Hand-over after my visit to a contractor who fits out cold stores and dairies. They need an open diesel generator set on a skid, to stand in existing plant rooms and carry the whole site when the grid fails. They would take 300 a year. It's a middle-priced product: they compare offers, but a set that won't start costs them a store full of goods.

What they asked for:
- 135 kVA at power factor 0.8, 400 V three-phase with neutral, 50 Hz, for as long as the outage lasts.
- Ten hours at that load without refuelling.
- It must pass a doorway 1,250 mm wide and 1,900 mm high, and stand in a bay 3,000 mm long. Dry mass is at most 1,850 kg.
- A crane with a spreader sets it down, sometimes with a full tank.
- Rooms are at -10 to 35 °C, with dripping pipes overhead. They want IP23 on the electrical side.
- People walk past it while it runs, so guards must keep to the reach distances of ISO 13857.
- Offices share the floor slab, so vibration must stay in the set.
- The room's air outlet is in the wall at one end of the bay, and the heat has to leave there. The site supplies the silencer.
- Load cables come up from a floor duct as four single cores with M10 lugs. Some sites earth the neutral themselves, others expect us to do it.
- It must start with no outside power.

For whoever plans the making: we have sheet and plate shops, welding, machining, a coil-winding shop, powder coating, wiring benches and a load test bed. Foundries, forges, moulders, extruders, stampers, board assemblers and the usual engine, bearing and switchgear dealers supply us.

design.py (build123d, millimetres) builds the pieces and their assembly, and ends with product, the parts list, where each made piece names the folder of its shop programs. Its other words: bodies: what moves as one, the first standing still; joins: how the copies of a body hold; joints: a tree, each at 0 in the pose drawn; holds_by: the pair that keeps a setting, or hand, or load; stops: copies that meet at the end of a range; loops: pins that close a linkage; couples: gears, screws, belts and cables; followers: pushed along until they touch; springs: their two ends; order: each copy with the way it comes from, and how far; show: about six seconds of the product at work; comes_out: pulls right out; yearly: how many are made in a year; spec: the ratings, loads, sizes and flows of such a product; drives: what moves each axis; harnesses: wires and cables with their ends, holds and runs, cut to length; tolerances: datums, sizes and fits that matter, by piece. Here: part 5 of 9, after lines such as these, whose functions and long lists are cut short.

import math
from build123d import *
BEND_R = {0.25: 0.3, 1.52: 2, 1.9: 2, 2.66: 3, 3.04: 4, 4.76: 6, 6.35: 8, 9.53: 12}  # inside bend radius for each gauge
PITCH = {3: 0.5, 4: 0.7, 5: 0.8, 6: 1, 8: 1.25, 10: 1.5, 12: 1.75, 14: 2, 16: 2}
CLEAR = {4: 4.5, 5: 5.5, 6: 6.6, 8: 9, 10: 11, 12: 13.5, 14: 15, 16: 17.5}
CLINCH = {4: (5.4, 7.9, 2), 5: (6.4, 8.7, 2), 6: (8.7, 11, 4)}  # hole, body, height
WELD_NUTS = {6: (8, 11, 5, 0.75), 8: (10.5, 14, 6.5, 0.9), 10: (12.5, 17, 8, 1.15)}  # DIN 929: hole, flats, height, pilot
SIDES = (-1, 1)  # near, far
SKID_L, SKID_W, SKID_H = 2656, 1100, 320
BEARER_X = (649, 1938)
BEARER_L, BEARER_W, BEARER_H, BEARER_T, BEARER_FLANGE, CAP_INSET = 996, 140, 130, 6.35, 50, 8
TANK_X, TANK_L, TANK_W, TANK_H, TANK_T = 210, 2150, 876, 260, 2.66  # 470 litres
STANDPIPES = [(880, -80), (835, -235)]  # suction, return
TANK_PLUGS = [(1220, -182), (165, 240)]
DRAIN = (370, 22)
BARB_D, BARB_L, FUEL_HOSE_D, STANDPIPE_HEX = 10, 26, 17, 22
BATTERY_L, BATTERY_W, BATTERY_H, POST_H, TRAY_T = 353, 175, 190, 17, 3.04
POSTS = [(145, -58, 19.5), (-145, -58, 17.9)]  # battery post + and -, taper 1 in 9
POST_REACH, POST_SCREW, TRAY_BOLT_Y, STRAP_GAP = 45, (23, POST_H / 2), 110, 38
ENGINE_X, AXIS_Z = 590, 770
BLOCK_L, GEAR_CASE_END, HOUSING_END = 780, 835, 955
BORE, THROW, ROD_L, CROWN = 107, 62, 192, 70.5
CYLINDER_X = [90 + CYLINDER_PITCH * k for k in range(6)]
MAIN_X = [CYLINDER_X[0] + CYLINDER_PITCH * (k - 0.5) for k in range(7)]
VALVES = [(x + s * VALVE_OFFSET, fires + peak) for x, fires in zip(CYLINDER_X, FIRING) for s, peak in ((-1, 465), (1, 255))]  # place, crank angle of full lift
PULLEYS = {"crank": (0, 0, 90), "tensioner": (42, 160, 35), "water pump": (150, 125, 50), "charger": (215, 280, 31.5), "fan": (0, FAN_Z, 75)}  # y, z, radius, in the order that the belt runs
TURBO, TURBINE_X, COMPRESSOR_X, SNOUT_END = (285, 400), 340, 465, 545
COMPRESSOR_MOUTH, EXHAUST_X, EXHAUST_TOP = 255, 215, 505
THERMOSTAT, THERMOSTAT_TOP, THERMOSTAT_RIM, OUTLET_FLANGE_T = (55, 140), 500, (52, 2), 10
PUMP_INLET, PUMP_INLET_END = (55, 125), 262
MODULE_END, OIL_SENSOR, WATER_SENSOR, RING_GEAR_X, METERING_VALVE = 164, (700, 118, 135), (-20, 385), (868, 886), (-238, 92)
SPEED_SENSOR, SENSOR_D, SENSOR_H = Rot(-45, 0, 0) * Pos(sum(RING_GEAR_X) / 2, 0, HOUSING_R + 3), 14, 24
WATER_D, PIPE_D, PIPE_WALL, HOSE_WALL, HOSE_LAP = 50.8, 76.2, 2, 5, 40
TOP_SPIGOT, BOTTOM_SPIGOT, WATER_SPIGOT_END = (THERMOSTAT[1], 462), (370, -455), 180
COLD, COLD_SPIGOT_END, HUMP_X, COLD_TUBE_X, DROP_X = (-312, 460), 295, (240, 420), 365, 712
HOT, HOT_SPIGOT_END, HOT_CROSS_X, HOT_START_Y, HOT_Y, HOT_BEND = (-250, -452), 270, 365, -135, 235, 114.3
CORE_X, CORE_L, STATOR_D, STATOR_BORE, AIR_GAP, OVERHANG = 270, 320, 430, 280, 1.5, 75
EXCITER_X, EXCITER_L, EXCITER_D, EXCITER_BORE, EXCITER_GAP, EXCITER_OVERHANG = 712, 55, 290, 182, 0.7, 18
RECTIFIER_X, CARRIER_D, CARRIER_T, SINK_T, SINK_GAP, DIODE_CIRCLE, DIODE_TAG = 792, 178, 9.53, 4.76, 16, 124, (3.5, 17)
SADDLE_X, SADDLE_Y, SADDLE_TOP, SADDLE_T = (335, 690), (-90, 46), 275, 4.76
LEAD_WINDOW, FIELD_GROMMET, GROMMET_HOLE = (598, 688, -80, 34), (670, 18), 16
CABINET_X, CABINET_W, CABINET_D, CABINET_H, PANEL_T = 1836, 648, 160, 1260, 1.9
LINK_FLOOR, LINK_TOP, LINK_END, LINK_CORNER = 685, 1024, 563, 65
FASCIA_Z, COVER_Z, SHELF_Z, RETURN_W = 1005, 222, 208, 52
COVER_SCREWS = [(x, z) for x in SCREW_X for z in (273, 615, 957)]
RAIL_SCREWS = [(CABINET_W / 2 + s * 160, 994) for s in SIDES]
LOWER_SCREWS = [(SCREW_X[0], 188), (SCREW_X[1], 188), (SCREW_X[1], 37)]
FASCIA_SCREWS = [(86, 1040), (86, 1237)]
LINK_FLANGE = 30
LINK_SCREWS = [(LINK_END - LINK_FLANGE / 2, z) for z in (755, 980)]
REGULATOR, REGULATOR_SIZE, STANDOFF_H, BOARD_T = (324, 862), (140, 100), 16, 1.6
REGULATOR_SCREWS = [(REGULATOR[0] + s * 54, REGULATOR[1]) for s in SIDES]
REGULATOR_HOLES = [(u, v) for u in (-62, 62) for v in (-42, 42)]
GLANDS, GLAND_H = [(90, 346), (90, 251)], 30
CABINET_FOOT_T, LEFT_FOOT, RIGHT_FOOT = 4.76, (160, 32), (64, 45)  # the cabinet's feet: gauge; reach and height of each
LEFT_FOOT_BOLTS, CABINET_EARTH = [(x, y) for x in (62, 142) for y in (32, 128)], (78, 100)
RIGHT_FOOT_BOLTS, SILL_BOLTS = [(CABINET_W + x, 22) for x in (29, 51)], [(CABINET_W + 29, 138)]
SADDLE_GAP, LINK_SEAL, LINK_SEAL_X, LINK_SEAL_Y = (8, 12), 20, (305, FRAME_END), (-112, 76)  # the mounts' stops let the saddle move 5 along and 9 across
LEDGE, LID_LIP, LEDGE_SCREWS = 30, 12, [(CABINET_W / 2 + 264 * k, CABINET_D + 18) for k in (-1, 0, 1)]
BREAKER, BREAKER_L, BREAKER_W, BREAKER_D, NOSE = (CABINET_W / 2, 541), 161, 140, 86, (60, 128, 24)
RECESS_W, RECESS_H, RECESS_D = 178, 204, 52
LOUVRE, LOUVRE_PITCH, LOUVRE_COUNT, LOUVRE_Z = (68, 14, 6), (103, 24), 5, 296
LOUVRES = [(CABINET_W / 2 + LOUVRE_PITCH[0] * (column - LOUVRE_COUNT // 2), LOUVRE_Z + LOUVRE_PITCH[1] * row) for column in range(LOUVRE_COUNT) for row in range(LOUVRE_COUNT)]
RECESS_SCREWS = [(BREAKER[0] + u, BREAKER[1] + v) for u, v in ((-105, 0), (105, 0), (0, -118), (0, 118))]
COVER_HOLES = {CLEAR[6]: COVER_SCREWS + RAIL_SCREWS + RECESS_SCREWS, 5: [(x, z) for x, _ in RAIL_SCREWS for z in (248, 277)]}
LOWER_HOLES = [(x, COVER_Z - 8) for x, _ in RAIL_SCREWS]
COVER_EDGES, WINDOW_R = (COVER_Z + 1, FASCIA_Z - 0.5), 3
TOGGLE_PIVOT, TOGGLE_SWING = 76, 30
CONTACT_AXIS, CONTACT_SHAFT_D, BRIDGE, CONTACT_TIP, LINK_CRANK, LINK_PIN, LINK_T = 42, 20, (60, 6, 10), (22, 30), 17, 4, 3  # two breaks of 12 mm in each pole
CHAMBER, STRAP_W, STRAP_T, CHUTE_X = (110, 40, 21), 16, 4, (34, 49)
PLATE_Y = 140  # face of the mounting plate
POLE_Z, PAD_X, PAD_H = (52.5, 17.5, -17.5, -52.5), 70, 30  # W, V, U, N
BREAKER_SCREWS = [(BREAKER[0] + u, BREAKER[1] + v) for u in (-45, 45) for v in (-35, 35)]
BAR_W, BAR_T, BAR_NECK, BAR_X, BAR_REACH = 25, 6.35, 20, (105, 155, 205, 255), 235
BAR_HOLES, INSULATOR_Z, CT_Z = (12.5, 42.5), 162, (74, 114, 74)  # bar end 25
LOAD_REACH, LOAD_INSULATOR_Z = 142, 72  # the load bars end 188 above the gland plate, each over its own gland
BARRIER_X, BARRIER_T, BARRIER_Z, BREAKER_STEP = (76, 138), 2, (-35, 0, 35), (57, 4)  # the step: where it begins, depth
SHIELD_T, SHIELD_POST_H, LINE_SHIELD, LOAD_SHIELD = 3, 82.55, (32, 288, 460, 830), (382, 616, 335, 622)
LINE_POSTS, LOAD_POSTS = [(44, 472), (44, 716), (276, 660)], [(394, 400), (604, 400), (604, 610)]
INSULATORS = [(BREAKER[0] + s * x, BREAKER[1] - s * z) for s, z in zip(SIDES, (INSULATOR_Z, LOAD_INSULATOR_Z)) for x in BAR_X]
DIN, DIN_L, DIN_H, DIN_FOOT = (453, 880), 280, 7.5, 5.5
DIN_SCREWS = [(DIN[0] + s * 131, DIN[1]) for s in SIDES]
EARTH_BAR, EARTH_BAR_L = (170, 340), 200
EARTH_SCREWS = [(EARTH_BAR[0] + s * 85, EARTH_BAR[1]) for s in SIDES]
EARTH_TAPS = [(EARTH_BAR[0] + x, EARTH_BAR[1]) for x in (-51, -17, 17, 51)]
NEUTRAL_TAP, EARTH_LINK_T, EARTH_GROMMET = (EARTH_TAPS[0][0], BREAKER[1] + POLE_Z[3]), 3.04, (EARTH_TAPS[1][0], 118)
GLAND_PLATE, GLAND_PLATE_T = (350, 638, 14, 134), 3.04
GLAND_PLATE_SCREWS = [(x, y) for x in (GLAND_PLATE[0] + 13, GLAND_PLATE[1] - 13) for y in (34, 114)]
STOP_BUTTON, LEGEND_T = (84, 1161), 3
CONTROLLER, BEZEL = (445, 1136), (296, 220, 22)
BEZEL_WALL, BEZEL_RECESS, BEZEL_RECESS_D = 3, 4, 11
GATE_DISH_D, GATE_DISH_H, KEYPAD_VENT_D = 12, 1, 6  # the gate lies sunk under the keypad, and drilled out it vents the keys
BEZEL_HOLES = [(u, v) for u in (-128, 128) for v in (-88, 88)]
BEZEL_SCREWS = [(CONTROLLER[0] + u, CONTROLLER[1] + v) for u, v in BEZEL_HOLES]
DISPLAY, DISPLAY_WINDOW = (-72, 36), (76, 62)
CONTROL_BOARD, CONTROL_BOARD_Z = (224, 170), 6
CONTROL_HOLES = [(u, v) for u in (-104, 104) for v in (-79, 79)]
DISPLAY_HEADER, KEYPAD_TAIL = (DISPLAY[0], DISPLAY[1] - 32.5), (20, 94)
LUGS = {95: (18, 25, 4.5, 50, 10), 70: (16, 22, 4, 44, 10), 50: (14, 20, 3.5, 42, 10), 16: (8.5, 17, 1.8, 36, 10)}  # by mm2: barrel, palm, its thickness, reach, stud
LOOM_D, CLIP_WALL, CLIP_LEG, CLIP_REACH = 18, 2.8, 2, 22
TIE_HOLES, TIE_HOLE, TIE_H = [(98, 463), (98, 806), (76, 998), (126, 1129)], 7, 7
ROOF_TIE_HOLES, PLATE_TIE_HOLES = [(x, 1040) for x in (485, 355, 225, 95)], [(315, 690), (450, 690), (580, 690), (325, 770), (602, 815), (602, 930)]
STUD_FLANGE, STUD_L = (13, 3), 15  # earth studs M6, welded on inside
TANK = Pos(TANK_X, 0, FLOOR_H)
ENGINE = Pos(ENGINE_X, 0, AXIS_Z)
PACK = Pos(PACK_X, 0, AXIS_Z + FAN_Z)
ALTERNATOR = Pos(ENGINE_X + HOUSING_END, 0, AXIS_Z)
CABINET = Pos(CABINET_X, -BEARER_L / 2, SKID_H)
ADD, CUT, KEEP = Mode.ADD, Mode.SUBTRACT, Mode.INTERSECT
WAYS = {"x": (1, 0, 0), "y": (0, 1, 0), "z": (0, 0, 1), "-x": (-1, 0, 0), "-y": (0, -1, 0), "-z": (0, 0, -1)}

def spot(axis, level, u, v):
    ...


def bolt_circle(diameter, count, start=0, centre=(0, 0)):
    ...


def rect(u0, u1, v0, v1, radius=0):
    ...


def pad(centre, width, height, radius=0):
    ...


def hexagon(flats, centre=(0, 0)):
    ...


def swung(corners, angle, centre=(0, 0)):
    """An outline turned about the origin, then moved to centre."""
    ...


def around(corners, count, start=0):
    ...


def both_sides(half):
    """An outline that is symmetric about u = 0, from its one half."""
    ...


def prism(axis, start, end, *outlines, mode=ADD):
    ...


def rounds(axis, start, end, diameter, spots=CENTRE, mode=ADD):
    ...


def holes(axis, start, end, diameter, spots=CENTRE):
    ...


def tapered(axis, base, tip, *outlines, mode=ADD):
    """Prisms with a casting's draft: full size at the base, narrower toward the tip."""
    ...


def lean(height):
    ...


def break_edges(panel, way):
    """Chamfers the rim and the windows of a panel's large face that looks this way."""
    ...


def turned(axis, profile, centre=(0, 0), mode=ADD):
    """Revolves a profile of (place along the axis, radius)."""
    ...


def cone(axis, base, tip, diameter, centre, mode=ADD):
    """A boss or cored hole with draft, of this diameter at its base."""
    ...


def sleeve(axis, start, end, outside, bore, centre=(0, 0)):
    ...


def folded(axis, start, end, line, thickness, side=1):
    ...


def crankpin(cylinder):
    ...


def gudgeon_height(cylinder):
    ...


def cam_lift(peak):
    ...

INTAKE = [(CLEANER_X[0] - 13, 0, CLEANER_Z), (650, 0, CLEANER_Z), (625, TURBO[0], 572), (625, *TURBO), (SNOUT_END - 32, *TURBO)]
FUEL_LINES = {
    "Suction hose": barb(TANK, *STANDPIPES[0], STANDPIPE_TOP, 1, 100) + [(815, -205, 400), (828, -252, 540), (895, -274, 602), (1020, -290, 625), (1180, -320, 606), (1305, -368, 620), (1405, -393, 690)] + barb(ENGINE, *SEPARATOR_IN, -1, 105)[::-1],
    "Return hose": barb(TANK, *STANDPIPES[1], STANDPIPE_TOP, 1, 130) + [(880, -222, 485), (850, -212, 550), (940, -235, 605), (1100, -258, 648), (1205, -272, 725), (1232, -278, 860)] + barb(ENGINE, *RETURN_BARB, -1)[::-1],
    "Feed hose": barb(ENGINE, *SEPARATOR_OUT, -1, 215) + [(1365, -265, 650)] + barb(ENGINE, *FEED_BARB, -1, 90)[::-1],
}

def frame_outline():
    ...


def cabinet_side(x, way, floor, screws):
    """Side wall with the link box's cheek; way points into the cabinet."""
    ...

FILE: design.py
def make_left_side():
    with BuildPart() as side:
        add(cabinet_side(0, 1, BEARER_H, COVER_SCREWS + LOWER_SCREWS))
        holes("x", 0, PANEL_T, CLEAR[6], REGULATOR_SCREWS)
        holes("x", 0, PANEL_T, TIE_HOLE, TIE_HOLES)
        holes("x", 0, PANEL_T, 25.3, GLANDS)  # gland hole M25
    return side.part


def make_right_side():
    return cabinet_side(CABINET_W, -1, 0, COVER_SCREWS + LOWER_SCREWS)


def make_left_foot():
    """Channel on the rear bearer, welded to the side wall and the back."""
    (reach, height), front, back = LEFT_FOOT, PANEL_T, CABINET_D - PANEL_T
    with BuildPart() as foot:
        folded("x", PANEL_T, reach, [(front + BEND_R[PANEL_T], height), (front + BEND_R[PANEL_T], 0), (back, 0), (back, height)], CABINET_FOOT_T)
        holes("z", 0, CABINET_FOOT_T, CLEAR[8], [*LEFT_FOOT_BOLTS, CABINET_EARTH])
    return foot.part

def make_right_foot():
    """Angle on the rail and the sill, welded to the side wall."""
    reach, height = RIGHT_FOOT
    with BuildPart() as foot:
        folded("y", 6, CABINET_D - 6, [(CABINET_W, height), (CABINET_W, 0), (CABINET_W + reach, 0)], CABINET_FOOT_T)
        holes("z", 0, CABINET_FOOT_T, CLEAR[8], RIGHT_FOOT_BOLTS + SILL_BOLTS)
    return foot.part


def make_cabinet_back():
    """Back wall and the link box's floor, which is open round the alternator's terminals."""
    shift, (along, across) = ENGINE_X + HOUSING_END - CABINET_X, SADDLE_GAP
    with BuildPart() as back:
        folded("x", PANEL_T, CABINET_W - PANEL_T, [(CABINET_D, 8), (CABINET_D, LINK_FLOOR), (LINK_END - 2, LINK_FLOOR)], PANEL_T)
        prism("y", CABINET_D - PANEL_T, CABINET_D, rect(0, 184, 0, BEARER_H + 6), mode=CUT)
        prism("z", LINK_FLOOR, LINK_FLOOR + PANEL_T, rect(SADDLE_X[0] + shift - along, SADDLE_X[1] + shift + along, SADDLE_Y[0] + BEARER_L / 2 - across, LINK_END + 10, 6), mode=CUT)
    return back.part


def make_link_seal():
    """Sponge strip round the terminal saddle, as the link box's floor and cover squeeze it on the alternator's frame."""
    (front, rear), (near, far), floor = LINK_SEAL_X, LINK_SEAL_Y, SKID_H + LINK_FLOOR - AXIS_Z
    with BuildPart() as seal:
        prism("z", floor - 2 * LINK_SEAL, floor, rect(front, rear, near, far))
        prism("z", floor - 2 * LINK_SEAL, floor, rect(front + LINK_SEAL, rear - LINK_SEAL, near + LINK_SEAL, far - LINK_SEAL), mode=CUT)
        prism("x", front, rear, frame_outline(), mode=CUT)
    return seal.part


def make_cabinet_roof():
    """Its ledge laps over the link box's lid, and sheds drips onto it."""
    ledge = LINK_TOP + 2 * PANEL_T
    with BuildPart() as roof:
        folded("x", PANEL_T, CABINET_W - PANEL_T, [(CABINET_D + LEDGE, ledge), (CABINET_D, ledge), (CABINET_D, CABINET_H), (0.5, CABINET_H)], PANEL_T)
        holes("y", CABINET_D - PANEL_T, CABINET_D, TIE_HOLE, ROOF_TIE_HOLES)
        holes("z", ledge - PANEL_T, ledge, CLEAR[6], LEDGE_SCREWS)
    return roof.part


def make_cabinet_rail():
    with BuildPart() as rail:
        folded("x", RETURN_W, CABINET_W - RETURN_W, [(0, FASCIA_Z + 18), (0, FASCIA_Z - 30), (22, FASCIA_Z - 30)], PANEL_T)
        holes("y", 0, PANEL_T, CLINCH[6][0], RAIL_SCREWS)
    return rail.part


def make_cabinet_shelf():
    x0, x1, y0, y1 = GLAND_PLATE
    with BuildPart() as shelf:
        folded("x", PANEL_T, CABINET_W - PANEL_T, [(CABINET_D - PANEL_T, SHELF_Z - 22), (CABINET_D - PANEL_T, SHELF_Z), (4, SHELF_Z)], PANEL_T)
        prism("z", SHELF_Z - PANEL_T, SHELF_Z, rect(x0 + 28, x1 - 28, y0 + 14, y1 - 10, 8), mode=CUT)
        holes("z", SHELF_Z - PANEL_T, SHELF_Z, CLINCH[6][0], GLAND_PLATE_SCREWS)
        holes("z", SHELF_Z - PANEL_T, SHELF_Z, GROMMET_HOLE, [EARTH_GROMMET])
    return shelf.part


def make_gland_plate():
    """Drilled on site for the load cables."""
    with BuildPart() as plate:
        prism("z", 0, GLAND_PLATE_T, rect(*GLAND_PLATE, 5))
        holes("z", 0, GLAND_PLATE_T, CLEAR[6], GLAND_PLATE_SCREWS)
    return plate.part


def make_mounting_plate():
    left, right, back, face = 30, CABINET_W - 30, CABINET_D - PANEL_T, (PLATE_Y, PLATE_Y + PANEL_T)
    with BuildPart() as plate:
        folded("z", 300, 950, [(left, back), (left, PLATE_Y), (right, PLATE_Y), (right, back)], PANEL_T)
        prism("y", PLATE_Y, back, rect(0, 300, 730, 1000, 12), mode=CUT)  # the power cables pass here
        holes("y", *face, CLINCH[6][0], INSULATORS + EARTH_SCREWS + LINE_POSTS + LOAD_POSTS)
        holes("y", *face, CLINCH[5][0], BREAKER_SCREWS + DIN_SCREWS)
        holes("y", *face, 12, EARTH_TAPS)
        holes("y", *face, TIE_HOLE, PLATE_TIE_HOLES)
    return plate.part


def make_link_cover():
    """Lid and far wall of the link box; the lid's lips hang over the cheeks, the wall's flanges are screwed between them."""
    left, right, inset, wall = -BEND_R[PANEL_T], CABINET_W + BEND_R[PANEL_T], 2 * PANEL_T + BEND_R[PANEL_T], LINK_END + PANEL_T
    with BuildPart() as cover:
        folded("x", inset, CABINET_W - inset, [(CABINET_D + 1, LINK_TOP), (LINK_END, LINK_TOP), (LINK_END, LINK_FLOOR)], PANEL_T)
        folded("y", CABINET_D + 1, LINK_END - 6, [(left, LINK_TOP - LID_LIP), (left, LINK_TOP), (right, LINK_TOP), (right, LINK_TOP - LID_LIP)], PANEL_T)
        folded("z", LINK_FLOOR + 4, LINK_TOP - 6, [(PANEL_T, LINK_END - LINK_FLANGE), (PANEL_T, wall), (CABINET_W - PANEL_T, wall), (CABINET_W - PANEL_T, LINK_END - LINK_FLANGE)], PANEL_T, -1)
        holes("x", 0, CABINET_W, CLINCH[6][0], LINK_SCREWS)
        holes("z", LINK_TOP, LINK_TOP + PANEL_T, CLINCH[6][0], LEDGE_SCREWS)
    return cover.part


def make_fascia():
    with BuildPart() as fascia:
        folded("z", FASCIA_Z + 1, CABINET_H - 3, [(PANEL_T, 102), (PANEL_T, -PANEL_T), (CABINET_W - PANEL_T, -PANEL_T), (CABINET_W - PANEL_T, 102)], PANEL_T)
        prism("y", -PANEL_T, 0, pad(CONTROLLER, 228, 146, 6), mode=CUT)
        holes("y", -PANEL_T, 0, 22.3, [STOP_BUTTON])  # 22 mm hole
        holes("y", -PANEL_T, 0, CLINCH[5][0], BEZEL_SCREWS)
        holes("x", 0, CABINET_W, CLINCH[6][0], FASCIA_SCREWS)
    return fascia.part


def make_breaker_cover():
    length, width, height = LOUVRE
    with BuildPart() as hood:
        prism("x", -length / 2, length / 2, [(0, 0), (-height, 0), (0, width)])
        prism("z", 0, width, both_sides([(length / 2, 0), (length / 2 - height, -height)]), mode=KEEP)
    with BuildPart() as cover:
        prism("y", -PANEL_T, 0, rect(0, CABINET_W, *COVER_EDGES))
        add([Pos(x, -PANEL_T, z) * hood.part for x, z in LOUVRES])
        add([Pos(x, 0, z) * hood.part for x, z in LOUVRES], mode=CUT)
        prism("y", -PANEL_T, 0, pad(BREAKER, RECESS_W, RECESS_H, WINDOW_R), mode=CUT)
        for diameter, spots in COVER_HOLES.items():
            holes("y", -PANEL_T, 0, diameter, spots)
        break_edges(cover, "-y")
    return cover.part


def make_breaker_recess():
    """Pan behind the cover; origin in the middle of its mouth."""
    with BuildPart() as pan:
        for axis, span, half in (("z", RECESS_H / 2 - 3, RECESS_W / 2), ("x", RECESS_W / 2 - 3, RECESS_H / 2)):
            line = both_sides([(-half - 28, 0), (-half, 0), (-half, RECESS_D)])
            folded(axis, -span, span, line if axis == "z" else [(v, u) for u, v in reversed(line)], PANEL_T)
        prism("y", RECESS_D, RECESS_D + PANEL_T, pad((0, 0), NOSE[0] + 2, NOSE[1] + 2, 2), mode=CUT)
        holes("y", 0, PANEL_T, CLINCH[6][0], [(x - BREAKER[0], z - BREAKER[1]) for x, z in RECESS_SCREWS])
    return pan.part


def make_lower_cover(dressed=True):
    """Notched for the rear bearer, its flange and its bolt."""
    notch, flange = 177, 177 + BEARER_FLANGE
    with BuildPart() as cover:
        prism("y", -PANEL_T, 0, [(0, BEARER_H + 3), (notch, BEARER_H + 3, 4), (notch, 24), (flange, 24, 4), (flange, 3), (CABINET_W, 3), (CABINET_W, COVER_Z - 1), (0, COVER_Z - 1)])
        prism("y", -PANEL_T, 0, rect(190, 577, 40, 192, 8), mode=CUT)  # the load cables leave here
        holes("y", -PANEL_T, 0, CLEAR[6], LOWER_SCREWS)
        holes("y", -PANEL_T, 0, 5, LOWER_HOLES)
        if dressed:
            break_edges(cover, "-y")
    return cover.part


def make_edge_trim():
    edge = lambda out: [(CABINET_D + out, LINK_FLOOR - 80), (CABINET_D + out, LINK_FLOOR - out, LINK_CORNER - out), (LINK_END - 70, LINK_FLOOR - out)]
    with BuildPart() as trim:
        prism("x", -4, 0, edge(6) + edge(-10)[::-1])
        prism("x", 0, PANEL_T, edge(6) + edge(0)[::-1])
    return trim.part


def make_breaker_case():
    """Four poles, lying on its side; origin in the middle of its back."""
    fixings = [(x - BREAKER[0], z - BREAKER[1]) for x, z in BREAKER_SCREWS]
    pads = [(s * PAD_X, z) for s in SIDES for z in POLE_Z]
    sweep_room = swung([(6, 0), (6, -60)], TOGGLE_SWING / 2, (0, -TOGGLE_PIVOT)) + swung([(-6, -60), (-6, 0)], -TOGGLE_SWING / 2, (0, -TOGGLE_PIVOT))
    with BuildPart() as case:
        prism("y", -BREAKER_D, 0, pad((0, 0), BREAKER_L, BREAKER_W, 2))
        prism("y", -BREAKER_D - NOSE[2], -BREAKER_D, pad((0, 0), *NOSE[:2], 2))
        prism("y", -BREAKER_D - NOSE[2], -BREAKER_D - NOSE[2] + 3, *[pad((0, z), 26, 22, 2) for z in (-30, 30)], mode=CUT)  # trip settings
        prism("y", -BREAKER_D, STRAP_T - PAD_H, *[pad(p, 26, 24.5) for p in pads], mode=CUT)
        for side in SIDES:
            prism("x", side * BREAKER_STEP[0], side * BREAKER_L, rect(-BREAKER_D, BREAKER_STEP[1] - BREAKER_D, -BREAKER_W, BREAKER_W), mode=CUT)
            prism("x", side * BARRIER_X[0], side * BREAKER_L, *[rect(-BREAKER_D, -2, z - BARRIER_T / 2, z + BARRIER_T / 2) for z in BARRIER_Z], mode=CUT)
        holes("y", -PAD_H, -12, CLEAR[8], pads)
        holes("y", -BREAKER_D, 0, CLEAR[5], fixings)
        holes("y", -BREAKER_D, -20, 10, fixings)
        holes("z", -9.1, 9.1, 24.1, [(0, -TOGGLE_PIVOT)])
        prism("z", -9.1, 9.1, sweep_room, mode=CUT)
        for z in POLE_Z:
            prism("z", z - CHAMBER[2] / 2, z + CHAMBER[2] / 2, pad((0, -CONTACT_AXIS), *CHAMBER[:2]), mode=CUT)
            prism("z", z - STRAP_W / 2, z + STRAP_W / 2, rect(-PAD_X, PAD_X, -PAD_H, STRAP_T - PAD_H), mode=CUT)
            holes("x", -PAD_X, PAD_X, 3, [(-CONTACT_AXIS - 18, z + step) for step in (-6, 0, 6)])  # vents, to the sides
        holes("z", 4 - BREAKER_W / 2, BREAKER_W / 2 - 4, CONTACT_SHAFT_D + 0.1, [(0, -CONTACT_AXIS)])
        prism("z", -LINK_T - 0.2, LINK_T + 0.2, rect(0, LINK_CRANK + 7, -TOGGLE_PIVOT - 12, 12 - CONTACT_AXIS, 2), mode=CUT)
    return case.part


def make_breaker_pads():
    """Each runs in to a fixed contact: behind the bridge on the alternator's side, in front of it on the load's."""
    pads, (inner, outer), wall = [(s * PAD_X, z) for s in SIDES for z in POLE_Z], CONTACT_TIP, CHAMBER[0] / 2
    back, front, (behind, before) = STRAP_T - PAD_H, PAD_H - 2 * CONTACT_AXIS, (-CONTACT_AXIS - s * BRIDGE[1] / 2 for s in SIDES)
    supply = [(-PAD_X, back), (-inner, back, 2), (-inner, behind), (-outer, behind), (-outer, -PAD_H), (-PAD_X, -PAD_H)]
    load = [(PAD_X, back), (wall - STRAP_T, back, 3), (wall - STRAP_T, front), (outer, front), (outer, before), (inner, before), (inner, front - STRAP_T, 2), (wall, front - STRAP_T, 3), (wall, -PAD_H), (PAD_X, -PAD_H)]
    with BuildPart() as copper:
        prism("y", -PAD_H, back, *[pad(p, 20, 23) for p in pads])
        for z in POLE_Z:
            prism("z", z - STRAP_W / 2, z + STRAP_W / 2, supply, load)
        holes("y", -PAD_H, 0, 8, pads)
    return copper.part


def link_crank():
    """Toggle and contact shaft have like cranks, and so turn alike."""
    prism("z", -LINK_T, 0, rect(0, LINK_CRANK + 4, -4, 4, 3))
    rounds("z", 0, LINK_T, LINK_PIN, [(LINK_CRANK, 0)])


def make_breaker_toggle():
    with BuildPart() as toggle:
        rounds("z", -9, 9, 24)
        prism("z", -9, 9, [(-6, 0), (-6, -84, 4), (6, -84, 4), (6, 0)])
        link_crank()
    return toggle.part


def make_breaker_link():
    span = TOGGLE_PIVOT - CONTACT_AXIS
    with BuildPart() as link:
        prism("z", 0.1, LINK_T, rect(-3.5, 3.5, -4, span + 4, 3))
        holes("z", 0, LINK_T, LINK_PIN + 0.06, [(0, 0), (0, span)])
    return link.part


def make_breaker_shaft():
    with BuildPart() as shaft:
        rounds("z", 4.1 - BREAKER_W / 2, BREAKER_W / 2 - 4.1, CONTACT_SHAFT_D)
        link_crank()
        for z in POLE_Z:
            prism("z", z - BRIDGE[2] / 2, z + BRIDGE[2] / 2, swung(pad((0, 0), *BRIDGE[:2]), TOGGLE_SWING / 2), mode=CUT)
    return shaft.part


def make_breaker_bridge():
    with BuildPart() as bridge:
        Box(*BRIDGE)
        chamfer(bridge.edges().filter_by(Axis.Z), 1)
    return bridge.part


def make_arc_chute():
    """Seven notched plates between two cheeks, beside the way of the bridge's end."""
    (near, far), half = CHUTE_X, CHAMBER[2] / 2
    with BuildPart() as chute:
        prism("y", -7, 12.2, [(near, -half), (far, -half), (far, half), (near, half), (near, 6), (near + 7, 0, 1), (near, -6)])
        prism("x", near, far, *[rect(y, y + 1.8, 1.5 - half, half - 1.5) for y in (-5.8 + 3 * k for k in range(6))], mode=CUT)
    return chute.part


def busbar(pole, reach=BAR_REACH, insulator=INSULATOR_Z):
    """From a pad of the breaker out and up to a bar end 25; origin over the breaker's middle."""
    x, z, w, neck = -BAR_X[pole], POLE_Z[pole], BAR_W / 2, BAR_NECK / 2
    with BuildPart() as bar:
        prism("y", -BAR_T, 0, [(11 - PAD_X, z - neck, 2), (11 - PAD_X, z + neck, 2), (x + w, z + neck, 4), (x + w, reach, 2), (x - w, reach, 2), (x - w, z - neck, 10)])
        holes("y", -BAR_T, 0, CLEAR[8], [(-PAD_X, z)])
        holes("y", -BAR_T, 0, CLEAR[6], [(x, insulator)])
        holes("y", -BAR_T, 0, CLEAR[10], [(x, reach - back) for back in BAR_HOLES])
    return bar.part


def make_busbar_w():
    return busbar(0)


def make_busbar_v():
    return busbar(1)


def make_busbar_u():
    return busbar(2)


def make_busbar_n():
    with BuildPart() as bar:
        add(busbar(3))
        holes("y", -BAR_T, 0, 8, [(NEUTRAL_TAP[0] - BREAKER[0], POLE_Z[3])])  # tapped M8
    return bar.part


def make_load_bar_w():
    return busbar(0, LOAD_REACH, LOAD_INSULATOR_Z)


def make_load_bar_v():
    return busbar(1, LOAD_REACH, LOAD_INSULATOR_Z)


def make_load_bar_u():
    return busbar(2, LOAD_REACH, LOAD_INSULATOR_Z)


def make_load_bar_n():
    return busbar(3, LOAD_REACH, LOAD_INSULATOR_Z)


def make_phase_barrier():
    """Slides into the breaker's case, and keeps each pole's arc gas from its neighbours' bars."""
    with BuildPart() as barrier:
        prism("z", -BARRIER_T / 2, BARRIER_T / 2, rect(*BARRIER_X, BREAKER_STEP[1] - BREAKER_D, -2))
    return barrier.part


def bar_shield(edges, posts):
    """Keeps hands off the bars while the cabinet is open for its control gear."""
    with BuildPart() as shield:
        prism("y", -SHIELD_T, 0, rect(*edges, 6))
        prism("y", -SHIELD_T, 0, pad(BREAKER, 2 * BREAKER_STEP[0] + 2, BREAKER_W + 2, 1), mode=CUT)
        holes("y", -SHIELD_T, 0, 7, posts)
    return shield.part


def make_line_shield():
    return bar_shield(LINE_SHIELD, LINE_POSTS)


def make_load_shield():
    return bar_shield(LOAD_SHIELD, LOAD_POSTS)


def make_shield_post():
    with BuildPart() as post:
        rounds("z", -9, 0, 6)
        prism("z", 0, SHIELD_POST_H, hexagon(13))
        holes("z", SHIELD_POST_H - 12, SHIELD_POST_H, 6)
    return post.part


def make_earth_link():
    """Earths the star point; it is taken out where the site does so."""
    (x, top), (_, bottom), low, high = NEUTRAL_TAP, EARTH_TAPS[0], PLATE_Y - BAR_T, PLATE_Y - PAD_H - BAR_T
    with BuildPart() as link:
        folded("x", x - BAR_NECK / 2, x + BAR_NECK / 2, [(low, bottom - 12), (low, bottom + 60), (high, bottom + 60), (high, top + 12)], EARTH_LINK_T)
        holes("y", 0, PLATE_Y, CLEAR[8], [NEUTRAL_TAP, EARTH_TAPS[0]])
    return link.part


def make_earth_bar():
    with BuildPart() as bar:
        prism("y", -BAR_T, 0, pad(EARTH_BAR, EARTH_BAR_L, BAR_W, 2))
        holes("y", -BAR_T, 0, CLEAR[6], EARTH_SCREWS)
        holes("y", -BAR_T, 0, 8, EARTH_TAPS)  # tapped M8
    return bar.part


def make_insulator():
    with BuildPart() as post:
        rounds("z", -9, 0, 6)
        rounds("z", 0, PAD_H, 22)
        prism("z", 9, 21, hexagon(24))
        holes("z", PAD_H - 12, PAD_H, 6)
    return post.part


def make_current_transformer():
    """Origin on the back of its bar, which runs along z."""
    with BuildPart() as case:
        prism("z", 0, 30, rect(-30, 30, -51, 28, 6))
        prism("z", 30, 40, rect(-8, 8, -16, -10.5))
        prism("z", 0, 30, rect(-15.25, 15.25, -10.5, 0), mode=CUT)  # CT window 30 x 10
        holes("y", -16, -10.5, 4, [(0, 35)])
    return case.part


def make_din_rail():
    with BuildPart() as rail:
        prism("x", -DIN_L / 2, DIN_L / 2, both_sides([(13.5, 0), (13.5, 6.5), (17.5, 6.5), (17.5, 7.5), (12.5, 7.5), (12.5, 1)]))  # DIN rail 35 x 7.5
        holes("z", 0, 1, 5.3, [(x - DIN[0], 0) for x, _ in DIN_SCREWS])
    return rail.part


RAIL_DEVICES = {  # width, height, depth, height of the front, depth of the shoulders
    "Rail end stop": (9.5, 44, 28, 30, 20),
    "Sensing breaker": (53.4, 85, 68, 45, 44),
    "Supply breaker": (17.8, 85, 68, 45, 44),
    "Relay": (6.2, 90, 76, 60, 50),
    "Battery charger": (54, 90, 100, 70, 85),
    "Rail terminal": (6.2, 47.7, 42, 33.4, 31.5),
}
END_STOP_SEAT = 1 + 20 + DIN_FOOT - DIN_H  # its screw's tip bears on the rail's floor
RAIL_ROW = ["Rail end stop", "Sensing breaker", "Supply breaker", *["Relay"] * 2, "Battery charger", *["Rail terminal"] * 14, "Rail end stop"]


def make_rail_device(name):
    width, height, depth, nose, shoulder = RAIL_DEVICES[name]
    foot = [(17.6, DIN_FOOT), (17.6, DIN_FOOT - 1.2), (16, DIN_FOOT - 1.2), (16, 0)]  # DIN foot
    with BuildPart() as case:
        prism("x", -width / 2, width / 2, both_sides(foot + [(height / 2, 0), (height / 2, DIN_FOOT + shoulder), (nose / 2, DIN_FOOT + shoulder), (nose / 2, DIN_FOOT + depth)]))
    return case.part


def make_rail_breaker(name, poles):
    width, height, depth, nose, shoulder = RAIL_DEVICES[name]
    middles, front = [width * ((k + 0.5) / poles - 0.5) for k in range(poles)], DIN_FOOT + depth
    with BuildPart() as breaker:
        add(make_rail_device(name))
        holes("z", DIN_FOOT + shoulder - 4, front, 7, [(x, s * (height + nose) / 4) for x in middles for s in SIDES])  # clamp screws
        for x in middles:
            prism("x", x - 4, x + 4, [(-5, front), (5, front), (9, front + 6), (4, front + 8)])
        rounds("x", 2 - width / 2, width / 2 - 2, 6, [(6.5, front + 7)])
    return breaker.part


def make_rail_terminal():
    front = DIN_FOOT + RAIL_DEVICES["Rail terminal"][2]
    with BuildPart() as terminal:
        add(make_rail_device("Rail terminal"))
        holes("z", front - 6, front, 4.2, [(0, y) for y in (-11, 0, 11)])  # two clamp screws, and the shaft for a bridge
    return terminal.part


def make_battery_charger():
    width, _, depth, nose, _ = RAIL_DEVICES["Battery charger"]
    with BuildPart() as charger:
        add(make_rail_device("Battery charger"))
        prism("z", DIN_FOOT + depth - 2, DIN_FOOT + depth, *[pad((0, y), width - 14, 2.5) for y in range(10 - nose // 2, nose // 2 - 5, 5)], mode=CUT)  # vents
    return charger.part


def make_rail_end_stop():
    with BuildPart() as stop:
        add(make_rail_device("Rail end stop"))
        holes("z", 0, END_STOP_SEAT, 3)
        holes("z", END_STOP_SEAT - 1.5, 40, 6.5)
    return stop.part


BEZEL_WELL = [(BEZEL[2], 0), (BEZEL[2], BEZEL_RECESS_D / 2), (BEZEL[2] - BEZEL_RECESS, BEZEL_RECESS_D / 2 - lean(BEZEL_RECESS), 0.8), (BEZEL[2] - BEZEL_RECESS, 0)]  # for a screw's head


def gate_dish(face, mode):
    """A shallow dish below a face of the bezel, with flanks of 1 in 3."""
    floor = face - GATE_DISH_H
    turned("z", [(face, 0), (face, GATE_DISH_D / 2 + 3 * GATE_DISH_H), (floor, GATE_DISH_D / 2), (floor, 0)], mode=mode)


def bezel_outside():
    """Origin on the fascia; z points at the operator."""
    width, height, depth = BEZEL
    with BuildPart() as outside:
        tapered("z", 0, depth, pad((0, 0), width, height, 16))
        fillet(outside.edges().group_by(Axis.Z)[-1], 4)
        gate_dish(depth, CUT)
    return outside.part


def make_bezel():
    width, height, depth = BEZEL
    inside = depth - BEZEL_WALL
    with BuildPart() as bezel:
        add(bezel_outside())
        tapered("z", 0, inside, pad((0, 0), width - 2 * BEZEL_WALL, height - 2 * BEZEL_WALL, 16 - BEZEL_WALL), mode=CUT)
        for at in BEZEL_HOLES:
            turned("z", [(0, 0), (0, 5.5), (inside - BEZEL_RECESS, 6, 1), (inside - BEZEL_RECESS, 7.5), (inside, 7.7), (inside, 0)], at)
            turned("z", BEZEL_WELL, at, CUT)
            cone("z", 0, depth - BEZEL_RECESS, CLEAR[5] + 2 * lean(depth - BEZEL_RECESS), at, CUT)
        for at in CONTROL_HOLES:
            cone("z", inside, CONTROL_BOARD_Z, 7, at)
            turned("z", [(CONTROL_BOARD_Z, 0), (CONTROL_BOARD_Z, 1.2), (inside + 0.5, 1.05, 0.9), (inside + 0.5, 0)], at, CUT)
        fillet([edge for edge in bezel.edges() if edge.bounding_box().size.Z < 0.01 and abs(edge.center().Z - inside) < 0.01], BEZEL_WALL / 2)
        gate_dish(inside, ADD)
        holes("z", inside - GATE_DISH_H, depth, KEYPAD_VENT_D)
        prism("z", inside, depth, pad(DISPLAY, *DISPLAY_WINDOW, 2), pad(KEYPAD_TAIL, 16, 4, 1.5), mode=CUT)
    return bezel.part


def make_keypad():
    keys = [(DISPLAY[0] + 22 * k, -22) for k in range(-2, 3)] + [(DISPLAY[0] + u, v) for u, v in ((0, -44), (-24, -60), (0, -60), (24, -60), (0, -76))]
    with BuildPart() as keypad:
        prism("z", 0, 1, pad((0, 0), BEZEL[0] - 10, BEZEL[1] - 10, 12))
        prism("z", 1, 2, pad(DISPLAY, 102, 84, 5), *[pad(p, 17, 11, 3) for p in keys], *[pad((52, v), 28, 18, 4) for v in (-18, -44, -70)])
        prism("z", 0, 2, pad(DISPLAY, *DISPLAY_WINDOW, 2), mode=CUT)
        holes("z", 0, 2, 17, BEZEL_HOLES)
    return keypad.part


def make_display():
    with BuildPart() as display:
        prism("z", -8, 0, pad((0, 0), 93, 70))
        prism("z", CONTROL_BOARD_Z + BEZEL_WALL - BEZEL[2], -8, pad((0, DISPLAY_HEADER[1] - DISPLAY[1]), 50.8, 2.5))  # pin header
        prism("z", 0, 3, pad((0, 0), DISPLAY_WINDOW[0] - 1, DISPLAY_WINDOW[1] - 1, 2))
    return display.part


def circuit_board(size, fixings, hole):
    with BuildPart() as board:
        prism("z", 0, BOARD_T, pad((0, 0), *size))
        holes("z", 0, BOARD_T, hole, fixings)
    return board.part


def make_control_board():
    return circuit_board(CONTROL_BOARD, CONTROL_HOLES, 3.2)


def make_regulator_board():
    return circuit_board(REGULATOR_SIZE, REGULATOR_HOLES, 4.3)


def make_regulator_tray():
    with BuildPart() as tray:
        prism("z", 0, PANEL_T, pad((0, 0), REGULATOR_SIZE[0] + 16, REGULATOR_SIZE[1] + 16, 5))
        holes("z", 0, PANEL_T, 7.1, REGULATOR_HOLES)
        holes("z", 0, PANEL_T, CLINCH[6][0], [(y - REGULATOR[0], 0) for y, _ in REGULATOR_SCREWS])
    return tray.part


def make_stop_legend():
    with BuildPart() as ring:
        sleeve("z", -LEGEND_T, 0, 60, 22.3)
    return ring.part


def make_stop_body():
    with BuildPart() as body:
        turned("z", [(-13, 0), (-13, 11), (0, 11), (0, 14.75), (11, 14.75, 1.2), (11, 9.15), (5.2, 9.15), (5.2, 0)])  # 22 mm device
    return body.part


def make_stop_head():
    with BuildPart() as head:
        turned("z", [(10.2, 0), (10.2, 9), (20, 9), (20, 20, 1.5), (39, 20, 9.5), (39, 0)])
    return head.part


def make_stop_nut():
    with BuildPart() as nut:
        sleeve("z", -8, -2, 29, 22)
        holes("z", -8, -2, 2.9, bolt_circle(29, 12))
    return nut.part


def make_stop_contacts():
    with BuildPart() as contacts:
        prism("z", -19, -13, pad((0, 0), 29.5, 29.5, 2))
        prism("z", -47, -19, *[pad((s * 5, 0), 9.7, 38) for s in SIDES])
        prism("z", -41.25, -36.75, *[pad((s * 5, end * 19), 4.5, 12) for s in SIDES for end in SIDES], mode=CUT)  # the wires go in here
    return contacts.part


def make_gland():
    with BuildPart() as gland:
        turned("z", [(-10, 0), (-10, 12.5), (12, 12.5), (12, 14.5), (GLAND_H, 14.5, 6), (GLAND_H, 0)])  # gland M25
        prism("z", 0, 7, hexagon(30))
        prism("z", 12, 22, hexagon(30))
        holes("z", -10, GLAND_H, LOOM_D)
    return gland.part


def make_gland_nut():
    with BuildPart() as nut:
        prism("z", 0, 6, hexagon(32))
        holes("z", 0, 6, 25)
    return nut.part


# ======== Cable fittings

def make_lug(section):
    """Crimped tube lug; the cable leaves along x."""
    barrel, palm, thickness, reach, stud = LUGS[section]
    with BuildPart() as lug:
        prism("z", 0, thickness, [(-palm / 2, -palm / 2, 8), (14, -palm / 2), (24, -barrel / 4), (24, barrel / 4), (14, palm / 2), (-palm / 2, palm / 2, 8)])
        rounds("x", 18, reach, barrel, [(0, barrel / 2 + 0.2)])
        holes("z", 0, thickness, stud + 0.5)
    return lug.part


def post_clamp(post):
    """Slit collar on a battery post; its barrel points to -y."""
    side, foot, height = math.copysign(1, post[0]), post[2] / 2, POST_H - 1
    with BuildPart() as clamp:
        rounds("z", 0.5, height, 30)
        prism("z", 0.5, height, rect(-9, 9, 0, 31, 2))
        rounds("y", -POST_REACH, 0, 14, [(0, POST_H / 2)])
        turned("z", [(0, 0), (0, foot), (POST_H, foot - POST_H / 18), (POST_H, 0)], mode=CUT)
        prism("z", 0, POST_H, rect(-1, 1, 0, 32), mode=CUT)
        holes("x", 0, side * 9, CLEAR[6], [POST_SCREW])
        holes("x", 0, -side * 9, 6, [POST_SCREW])
    return clamp.part


def make_plus_clamp():
    return post_clamp(POSTS[0])


def make_minus_clamp():
    return post_clamp(POSTS[1])


def make_loom_clip():
    """Origin under its screw; the loom runs along y."""
    with BuildPart() as clip:
        rounds("y", -8.5, 8.5, LOOM_D + 2 * CLIP_WALL, [(-CLIP_REACH, LOOM_D / 2 + CLIP_WALL + 0.1)])
        prism("z", 0, CLIP_LEG, [(-CLIP_REACH, -7.5), (7.5, -7.5, 6), (7.5, 7.5, 6), (-CLIP_REACH, 7.5)])
        holes("y", -8.5, 8.5, LOOM_D, [(-CLIP_REACH, LOOM_D / 2 + CLIP_WALL + 0.1)])
        holes("z", 0, CLIP_LEG, 6.4)
    return clip.part


def make_grommet(panel):
    """Origin on the sheet's face; its tapered lip is pushed through the hole."""
    r = GROMMET_HOLE / 2
    with BuildPart() as grommet:
        turned("z", [(2, r - 2, 1), (2, r + 3, 1), (0, r + 3), (0, r), (-panel, r), (-panel, r + 0.9), (-panel - 4, r - 1), (-panel - 4, r - 2)])
    return grommet.part


def make_tie_pad():
    """Self-adhesive; the loom runs along y."""
    with BuildPart() as mount:
        prism("z", 0, 2, pad((0, 0), 19, 19, 2))
        prism("z", 2, TIE_H, pad((0, 0), 10, 12, 2))
        prism("x", -5, 5, rect(-3, 3, 2, 4.5), mode=CUT)
    return mount.part


def make_tie_mount():
    """Its slit, barbed stem snaps into a hole in the sheet; the loom runs along y."""
    stem, grip = TIE_HOLE / 2 - 0.15, PANEL_T + 0.05
    with BuildPart() as mount:
        turned("z", [(0, 0), (0, stem), (-grip, stem), (-grip, stem + 0.6), (-7, 2.4), (-7, 0)])
        prism("z", 0, TIE_H, pad((0, 0), 10, 14, 2))
        prism("x", -5, 5, rect(-3, 3, 2, 4.5), rect(-1.9, 1.9, -7, 0), mode=CUT)
    return mount.part


# ======== Screws and nuts

FLANGED = {6: (10, 6.6, 14.2, 1.1), 8: (13, 8.1, 18, 1.2), 10: (15, 9.2, 22.3, 1.5), 12: (16, 11.5, 26.6, 1.8), 14: (18, 12.8, 30.5, 2.1), 16: (24, 16, 34.5, 2.4)}  # flats, head, flange, its edge
CONICAL = {8: (8.4, 18, 2), 10: (10.5, 23, 2.5)}  # DIN 6796: bore, across, thickness
HEADS = {"ISO4762": {5: (8.5, 5, 4), 8: (13, 8, 6), 10: (16, 10, 8)}, "ISO7045": {3: (5.6, 2.4, 0), 4: (8, 3.1, 0), 5: (9.5, 3.7, 0)}, "TAPPING": {2.9: (5.6, 2.4, 0)}}  # across, high, key


def flanged_head(size, height):
    flats, _, flange, edge = FLANGED[size]
    turned("z", [(0, 0), (0, flange / 2), (edge, flange / 2), (edge + 0.22 * (flange - flats), flats / 2 - 0.1), (edge + 0.22 * (flange - flats), 0)])
    prism("z", 0, height, hexagon(flats))


def make_flange_bolt(size, length):
    with BuildPart() as bolt:
        flanged_head(size, FLANGED[size][1])
        turned("z", [(0, 0), (0, size / 2), (PITCH[size] - length, size / 2), (-length, size / 2 - 0.7 * PITCH[size]), (-length, 0)])
    return bolt.part


def make_flange_nut(size):
    with BuildPart() as nut:
        flanged_head(size, size)
        holes("z", 0, size, size)
    return nut.part


def make_plain_nut():
    flats, height = 16, 8.4
    with BuildPart() as nut:
        prism("z", 0, height, hexagon(flats))
        holes("z", 0, height, 10)
    return nut.part


def make_conical_washer(size):
    bore, across, thickness = CONICAL[size]
    with BuildPart() as washer:
        sleeve("z", 0, thickness, across, bore)
    return washer.part


def make_earth_stud():
    across, height = STUD_FLANGE
    with BuildPart() as stud:
        turned("z", [(0, 0), (0, across / 2), (height, across / 2), (height, 3), (STUD_L - 0.7, 3), (STUD_L, 2.3), (STUD_L, 0)])
    return stud.part


def make_weld_nut(size):
    """Its pilot centres it in the sheet's hole."""
    hole, flats, height, pilot = WELD_NUTS[size]
    with BuildPart() as nut:
        prism("z", 0, height, hexagon(flats))
        rounds("z", -pilot, 0, hole - 0.05)
        holes("z", -pilot, height, size)
    return nut.part


def make_clinch_nut(size):
    hole, body, height = CLINCH[size]
    with BuildPart() as nut:
        turned("z", [(-0.9, size / 2), (-0.9, hole / 2), (0, hole / 2), (0, body / 2), (height, body / 2), (height, size / 2)])
    return nut.part


def make_standoff():
    with BuildPart() as standoff:
        sleeve("z", 0, STANDOFF_H, 7.1, 4)
    return standoff.part


def make_screw(standard, size, length):
    across, high, key = HEADS[standard][size]
    with BuildPart() as screw:
        turned("z", [(-length, 0), (-length, size / 2), (0, size / 2), (0, across / 2), (high, across / 2, 0.5 if key else high / 2), (high, 0)])
        if key:
            prism("z", 0.45 * high, high, hexagon(key), mode=CUT)
        else:
            for cross in around(pad((0, 0), size, size / 4), 4)[:2]:
                prism("z", 0.4 * high, high, cross, mode=CUT)
    return screw.part


# ======== Places and fastenings

FLIP = Rot(180, 0, 0)
UPRIGHT = Rot(90, 0, 0)  # a piece's z points at the operator


def seats(module, way, level, spots):
    """Places on a face, with z along the way that the face looks."""
    return [module * Plane(spot(way, level, u, v), z_dir=WAYS[way]).location for u, v in spots]


def about_x(angle):
    return Rot(angle, 0, 0)


def about_z(angle):
    return Rot(0, 0, angle)


LIFTS = [(x, cam_lift(peak)) for x, peak in VALVES]
SHUT, OPEN = [x for x, lift in LIFTS if not lift], [x for x, lift in LIFTS if lift]
BEARERS = [Pos(x, 0, SKID_H) for x in BEARER_X]
TANK_BOSSES = seats(TANK, "z", TANK_H, STANDPIPES + TANK_PLUGS) + seats(TANK, "-x", 0, [DRAIN])
CORE, EXCITER, RECTIFIER = (ALTERNATOR * Pos(x, 0, 0) for x in (CORE_X, EXCITER_X, RECTIFIER_X))
SINKS = [RECTIFIER * Pos(CARRIER_T, 0, 0) * about_x(a) for a in (0, 180)]
BREAKER_AT = CABINET * Pos(BREAKER[0], PLATE_Y, BREAKER[1])
TOGGLE_AT, CONTACTS_AT = BREAKER_AT * Pos(0, -TOGGLE_PIVOT, 0), BREAKER_AT * Pos(0, -CONTACT_AXIS, 0)
IN_BREAKER = {
    "Breaker bridge": [CONTACTS_AT * Pos(0, 0, z) * about_z(TOGGLE_SWING) for z in POLE_Z],
    "Arc chute": [CONTACTS_AT * Pos(0, 0, z) * about_z(a) for z in POLE_Z for a in (0, 180)],
    "Phase barrier": [BREAKER_AT * Rot(0, a, 0) * Pos(0, 0, z) for a in (0, 180) for z in BARRIER_Z],
}
BARS = [BREAKER_AT * Pos(0, -PAD_H, 0) * Rot(0, a, 0) for a in (0, 180)]  # from the alternator, to the load
TRANSFORMERS = [BARS[0] * Pos(-x, 0, z) for x, z in zip(BAR_X, CT_Z)]
DIN_AT = CABINET * Pos(DIN[0], PLATE_Y, DIN[1]) * UPRIGHT
RAIL_WIDTHS = [RAIL_DEVICES[name][0] for name in RAIL_ROW]

RAIL_PLACES = {name: [DIN_AT * Pos(sum(RAIL_WIDTHS[:k]) + (RAIL_WIDTHS[k] - sum(RAIL_WIDTHS)) / 2, 0, DIN_H - DIN_FOOT) for k, other in enumerate(RAIL_ROW) if other == name] for name in RAIL_DEVICES}
BEZEL_AT = CABINET * Pos(CONTROLLER[0], -PANEL_T, CONTROLLER[1]) * UPRIGHT
STOP_AT = CABINET * Pos(STOP_BUTTON[0], -PANEL_T - LEGEND_T, STOP_BUTTON[1]) * UPRIGHT
REGULATOR_AT = CABINET * Plane((PANEL_T, *REGULATOR), x_dir=WAYS["y"], z_dir=WAYS["x"]).location
GLAND_SEATS = seats(CABINET, "-x", 0, GLANDS)
TURBO_MOUTH = ENGINE * Pos(COMPRESSOR_X, HOT_Y, COMPRESSOR_MOUTH)
CLIP_IN = HOSE_LAP / 2
CHARGE_CLIPS = [*seats(PACK, "x", HUMP_X[0] + CLIP_IN, [COLD]), *seats(PACK, "x", HUMP_X[1] - CLIP_IN, [COLD]), *seats(PACK, "-x", HOT_SPIGOT_END - CLIP_IN, [HOT]), PACK * Pos(HOT_CROSS_X, HOT_START_Y + CLIP_IN, HOT[1]) * UPRIGHT * about_z(-90), TURBO_MOUTH * Pos(0, 0, -20 - CLIP_IN) * about_z(90), TURBO_MOUTH * Pos(0, 0, CLIP_IN) * about_z(90)]
WATER_CLIPS = [*seats(PACK, "x", WATER_SPIGOT_END - CLIP_IN, [TOP_SPIGOT]), *seats(ENGINE, "z", THERMOSTAT_TOP - CLIP_IN, [THERMOSTAT]), *seats(PACK, "-x", WATER_SPIGOT_END - CLIP_IN, [BOTTOM_SPIGOT]), *seats(ENGINE, "y", PUMP_INLET_END - CLIP_IN, [PUMP_INLET])]
INTAKE_RUN = Vector(INTAKE[2]) - Vector(INTAKE[1])
INTAKE_CLIPS = [*seats(ENGINE, "x", INTAKE[0][0] - 14, [INTAKE[0][1:]]), *seats(ENGINE, "x", INTAKE[-1][0] + 14, [TURBO]), ENGINE * Plane(Vector(INTAKE[1]) + INTAKE_RUN * 0.84, z_dir=INTAKE_RUN).location]
FUEL_CLIPS = [Plane(end + (bend - end).normalized() * (BARB_L / 2), z_dir=bend - end).location for line in FUEL_LINES.values() for end, bend in (line[:2], line[:-3:-1])]


def aimed(module, way, level, centre, toward):
    """A place on a face, with x toward a direction."""
    return module * Plane(spot(way, level, *centre), x_dir=WAYS.get(toward, toward), z_dir=WAYS[way]).location


def raised(places, height):
    return [at * Pos(0, 0, height) for at in places]


MAINS = [ENGINE * Pos(x, 0, 0) for x in MAIN_X]
HEADS_AT = [ENGINE * Pos(x, 0, 0) for x in CYLINDER_X]
RODS = [ENGINE * Pos(x, *crankpin(k)) * about_x(math.degrees(math.asin(crankpin(k)[0] / ROD_L))) for k, x in enumerate(CYLINDER_X)]
PISTONS = [ENGINE * Pos(x, 0, gudgeon_height(k)) for k, x in enumerate(CYLINDER_X)]
WATER_PUMP_AT, TURBO_AT = ENGINE * Pos(0, *PULLEYS["water pump"][:2]), ENGINE * Pos(0, *TURBO)
SENSORS = {"Speed sensor": ENGINE * SPEED_SENSOR, "Oil pressure sensor": ENGINE * Pos(*OIL_SENSOR), "Coolant sensor": aimed(ENGINE, "x", BLOCK_L, WATER_SENSOR, "y")}
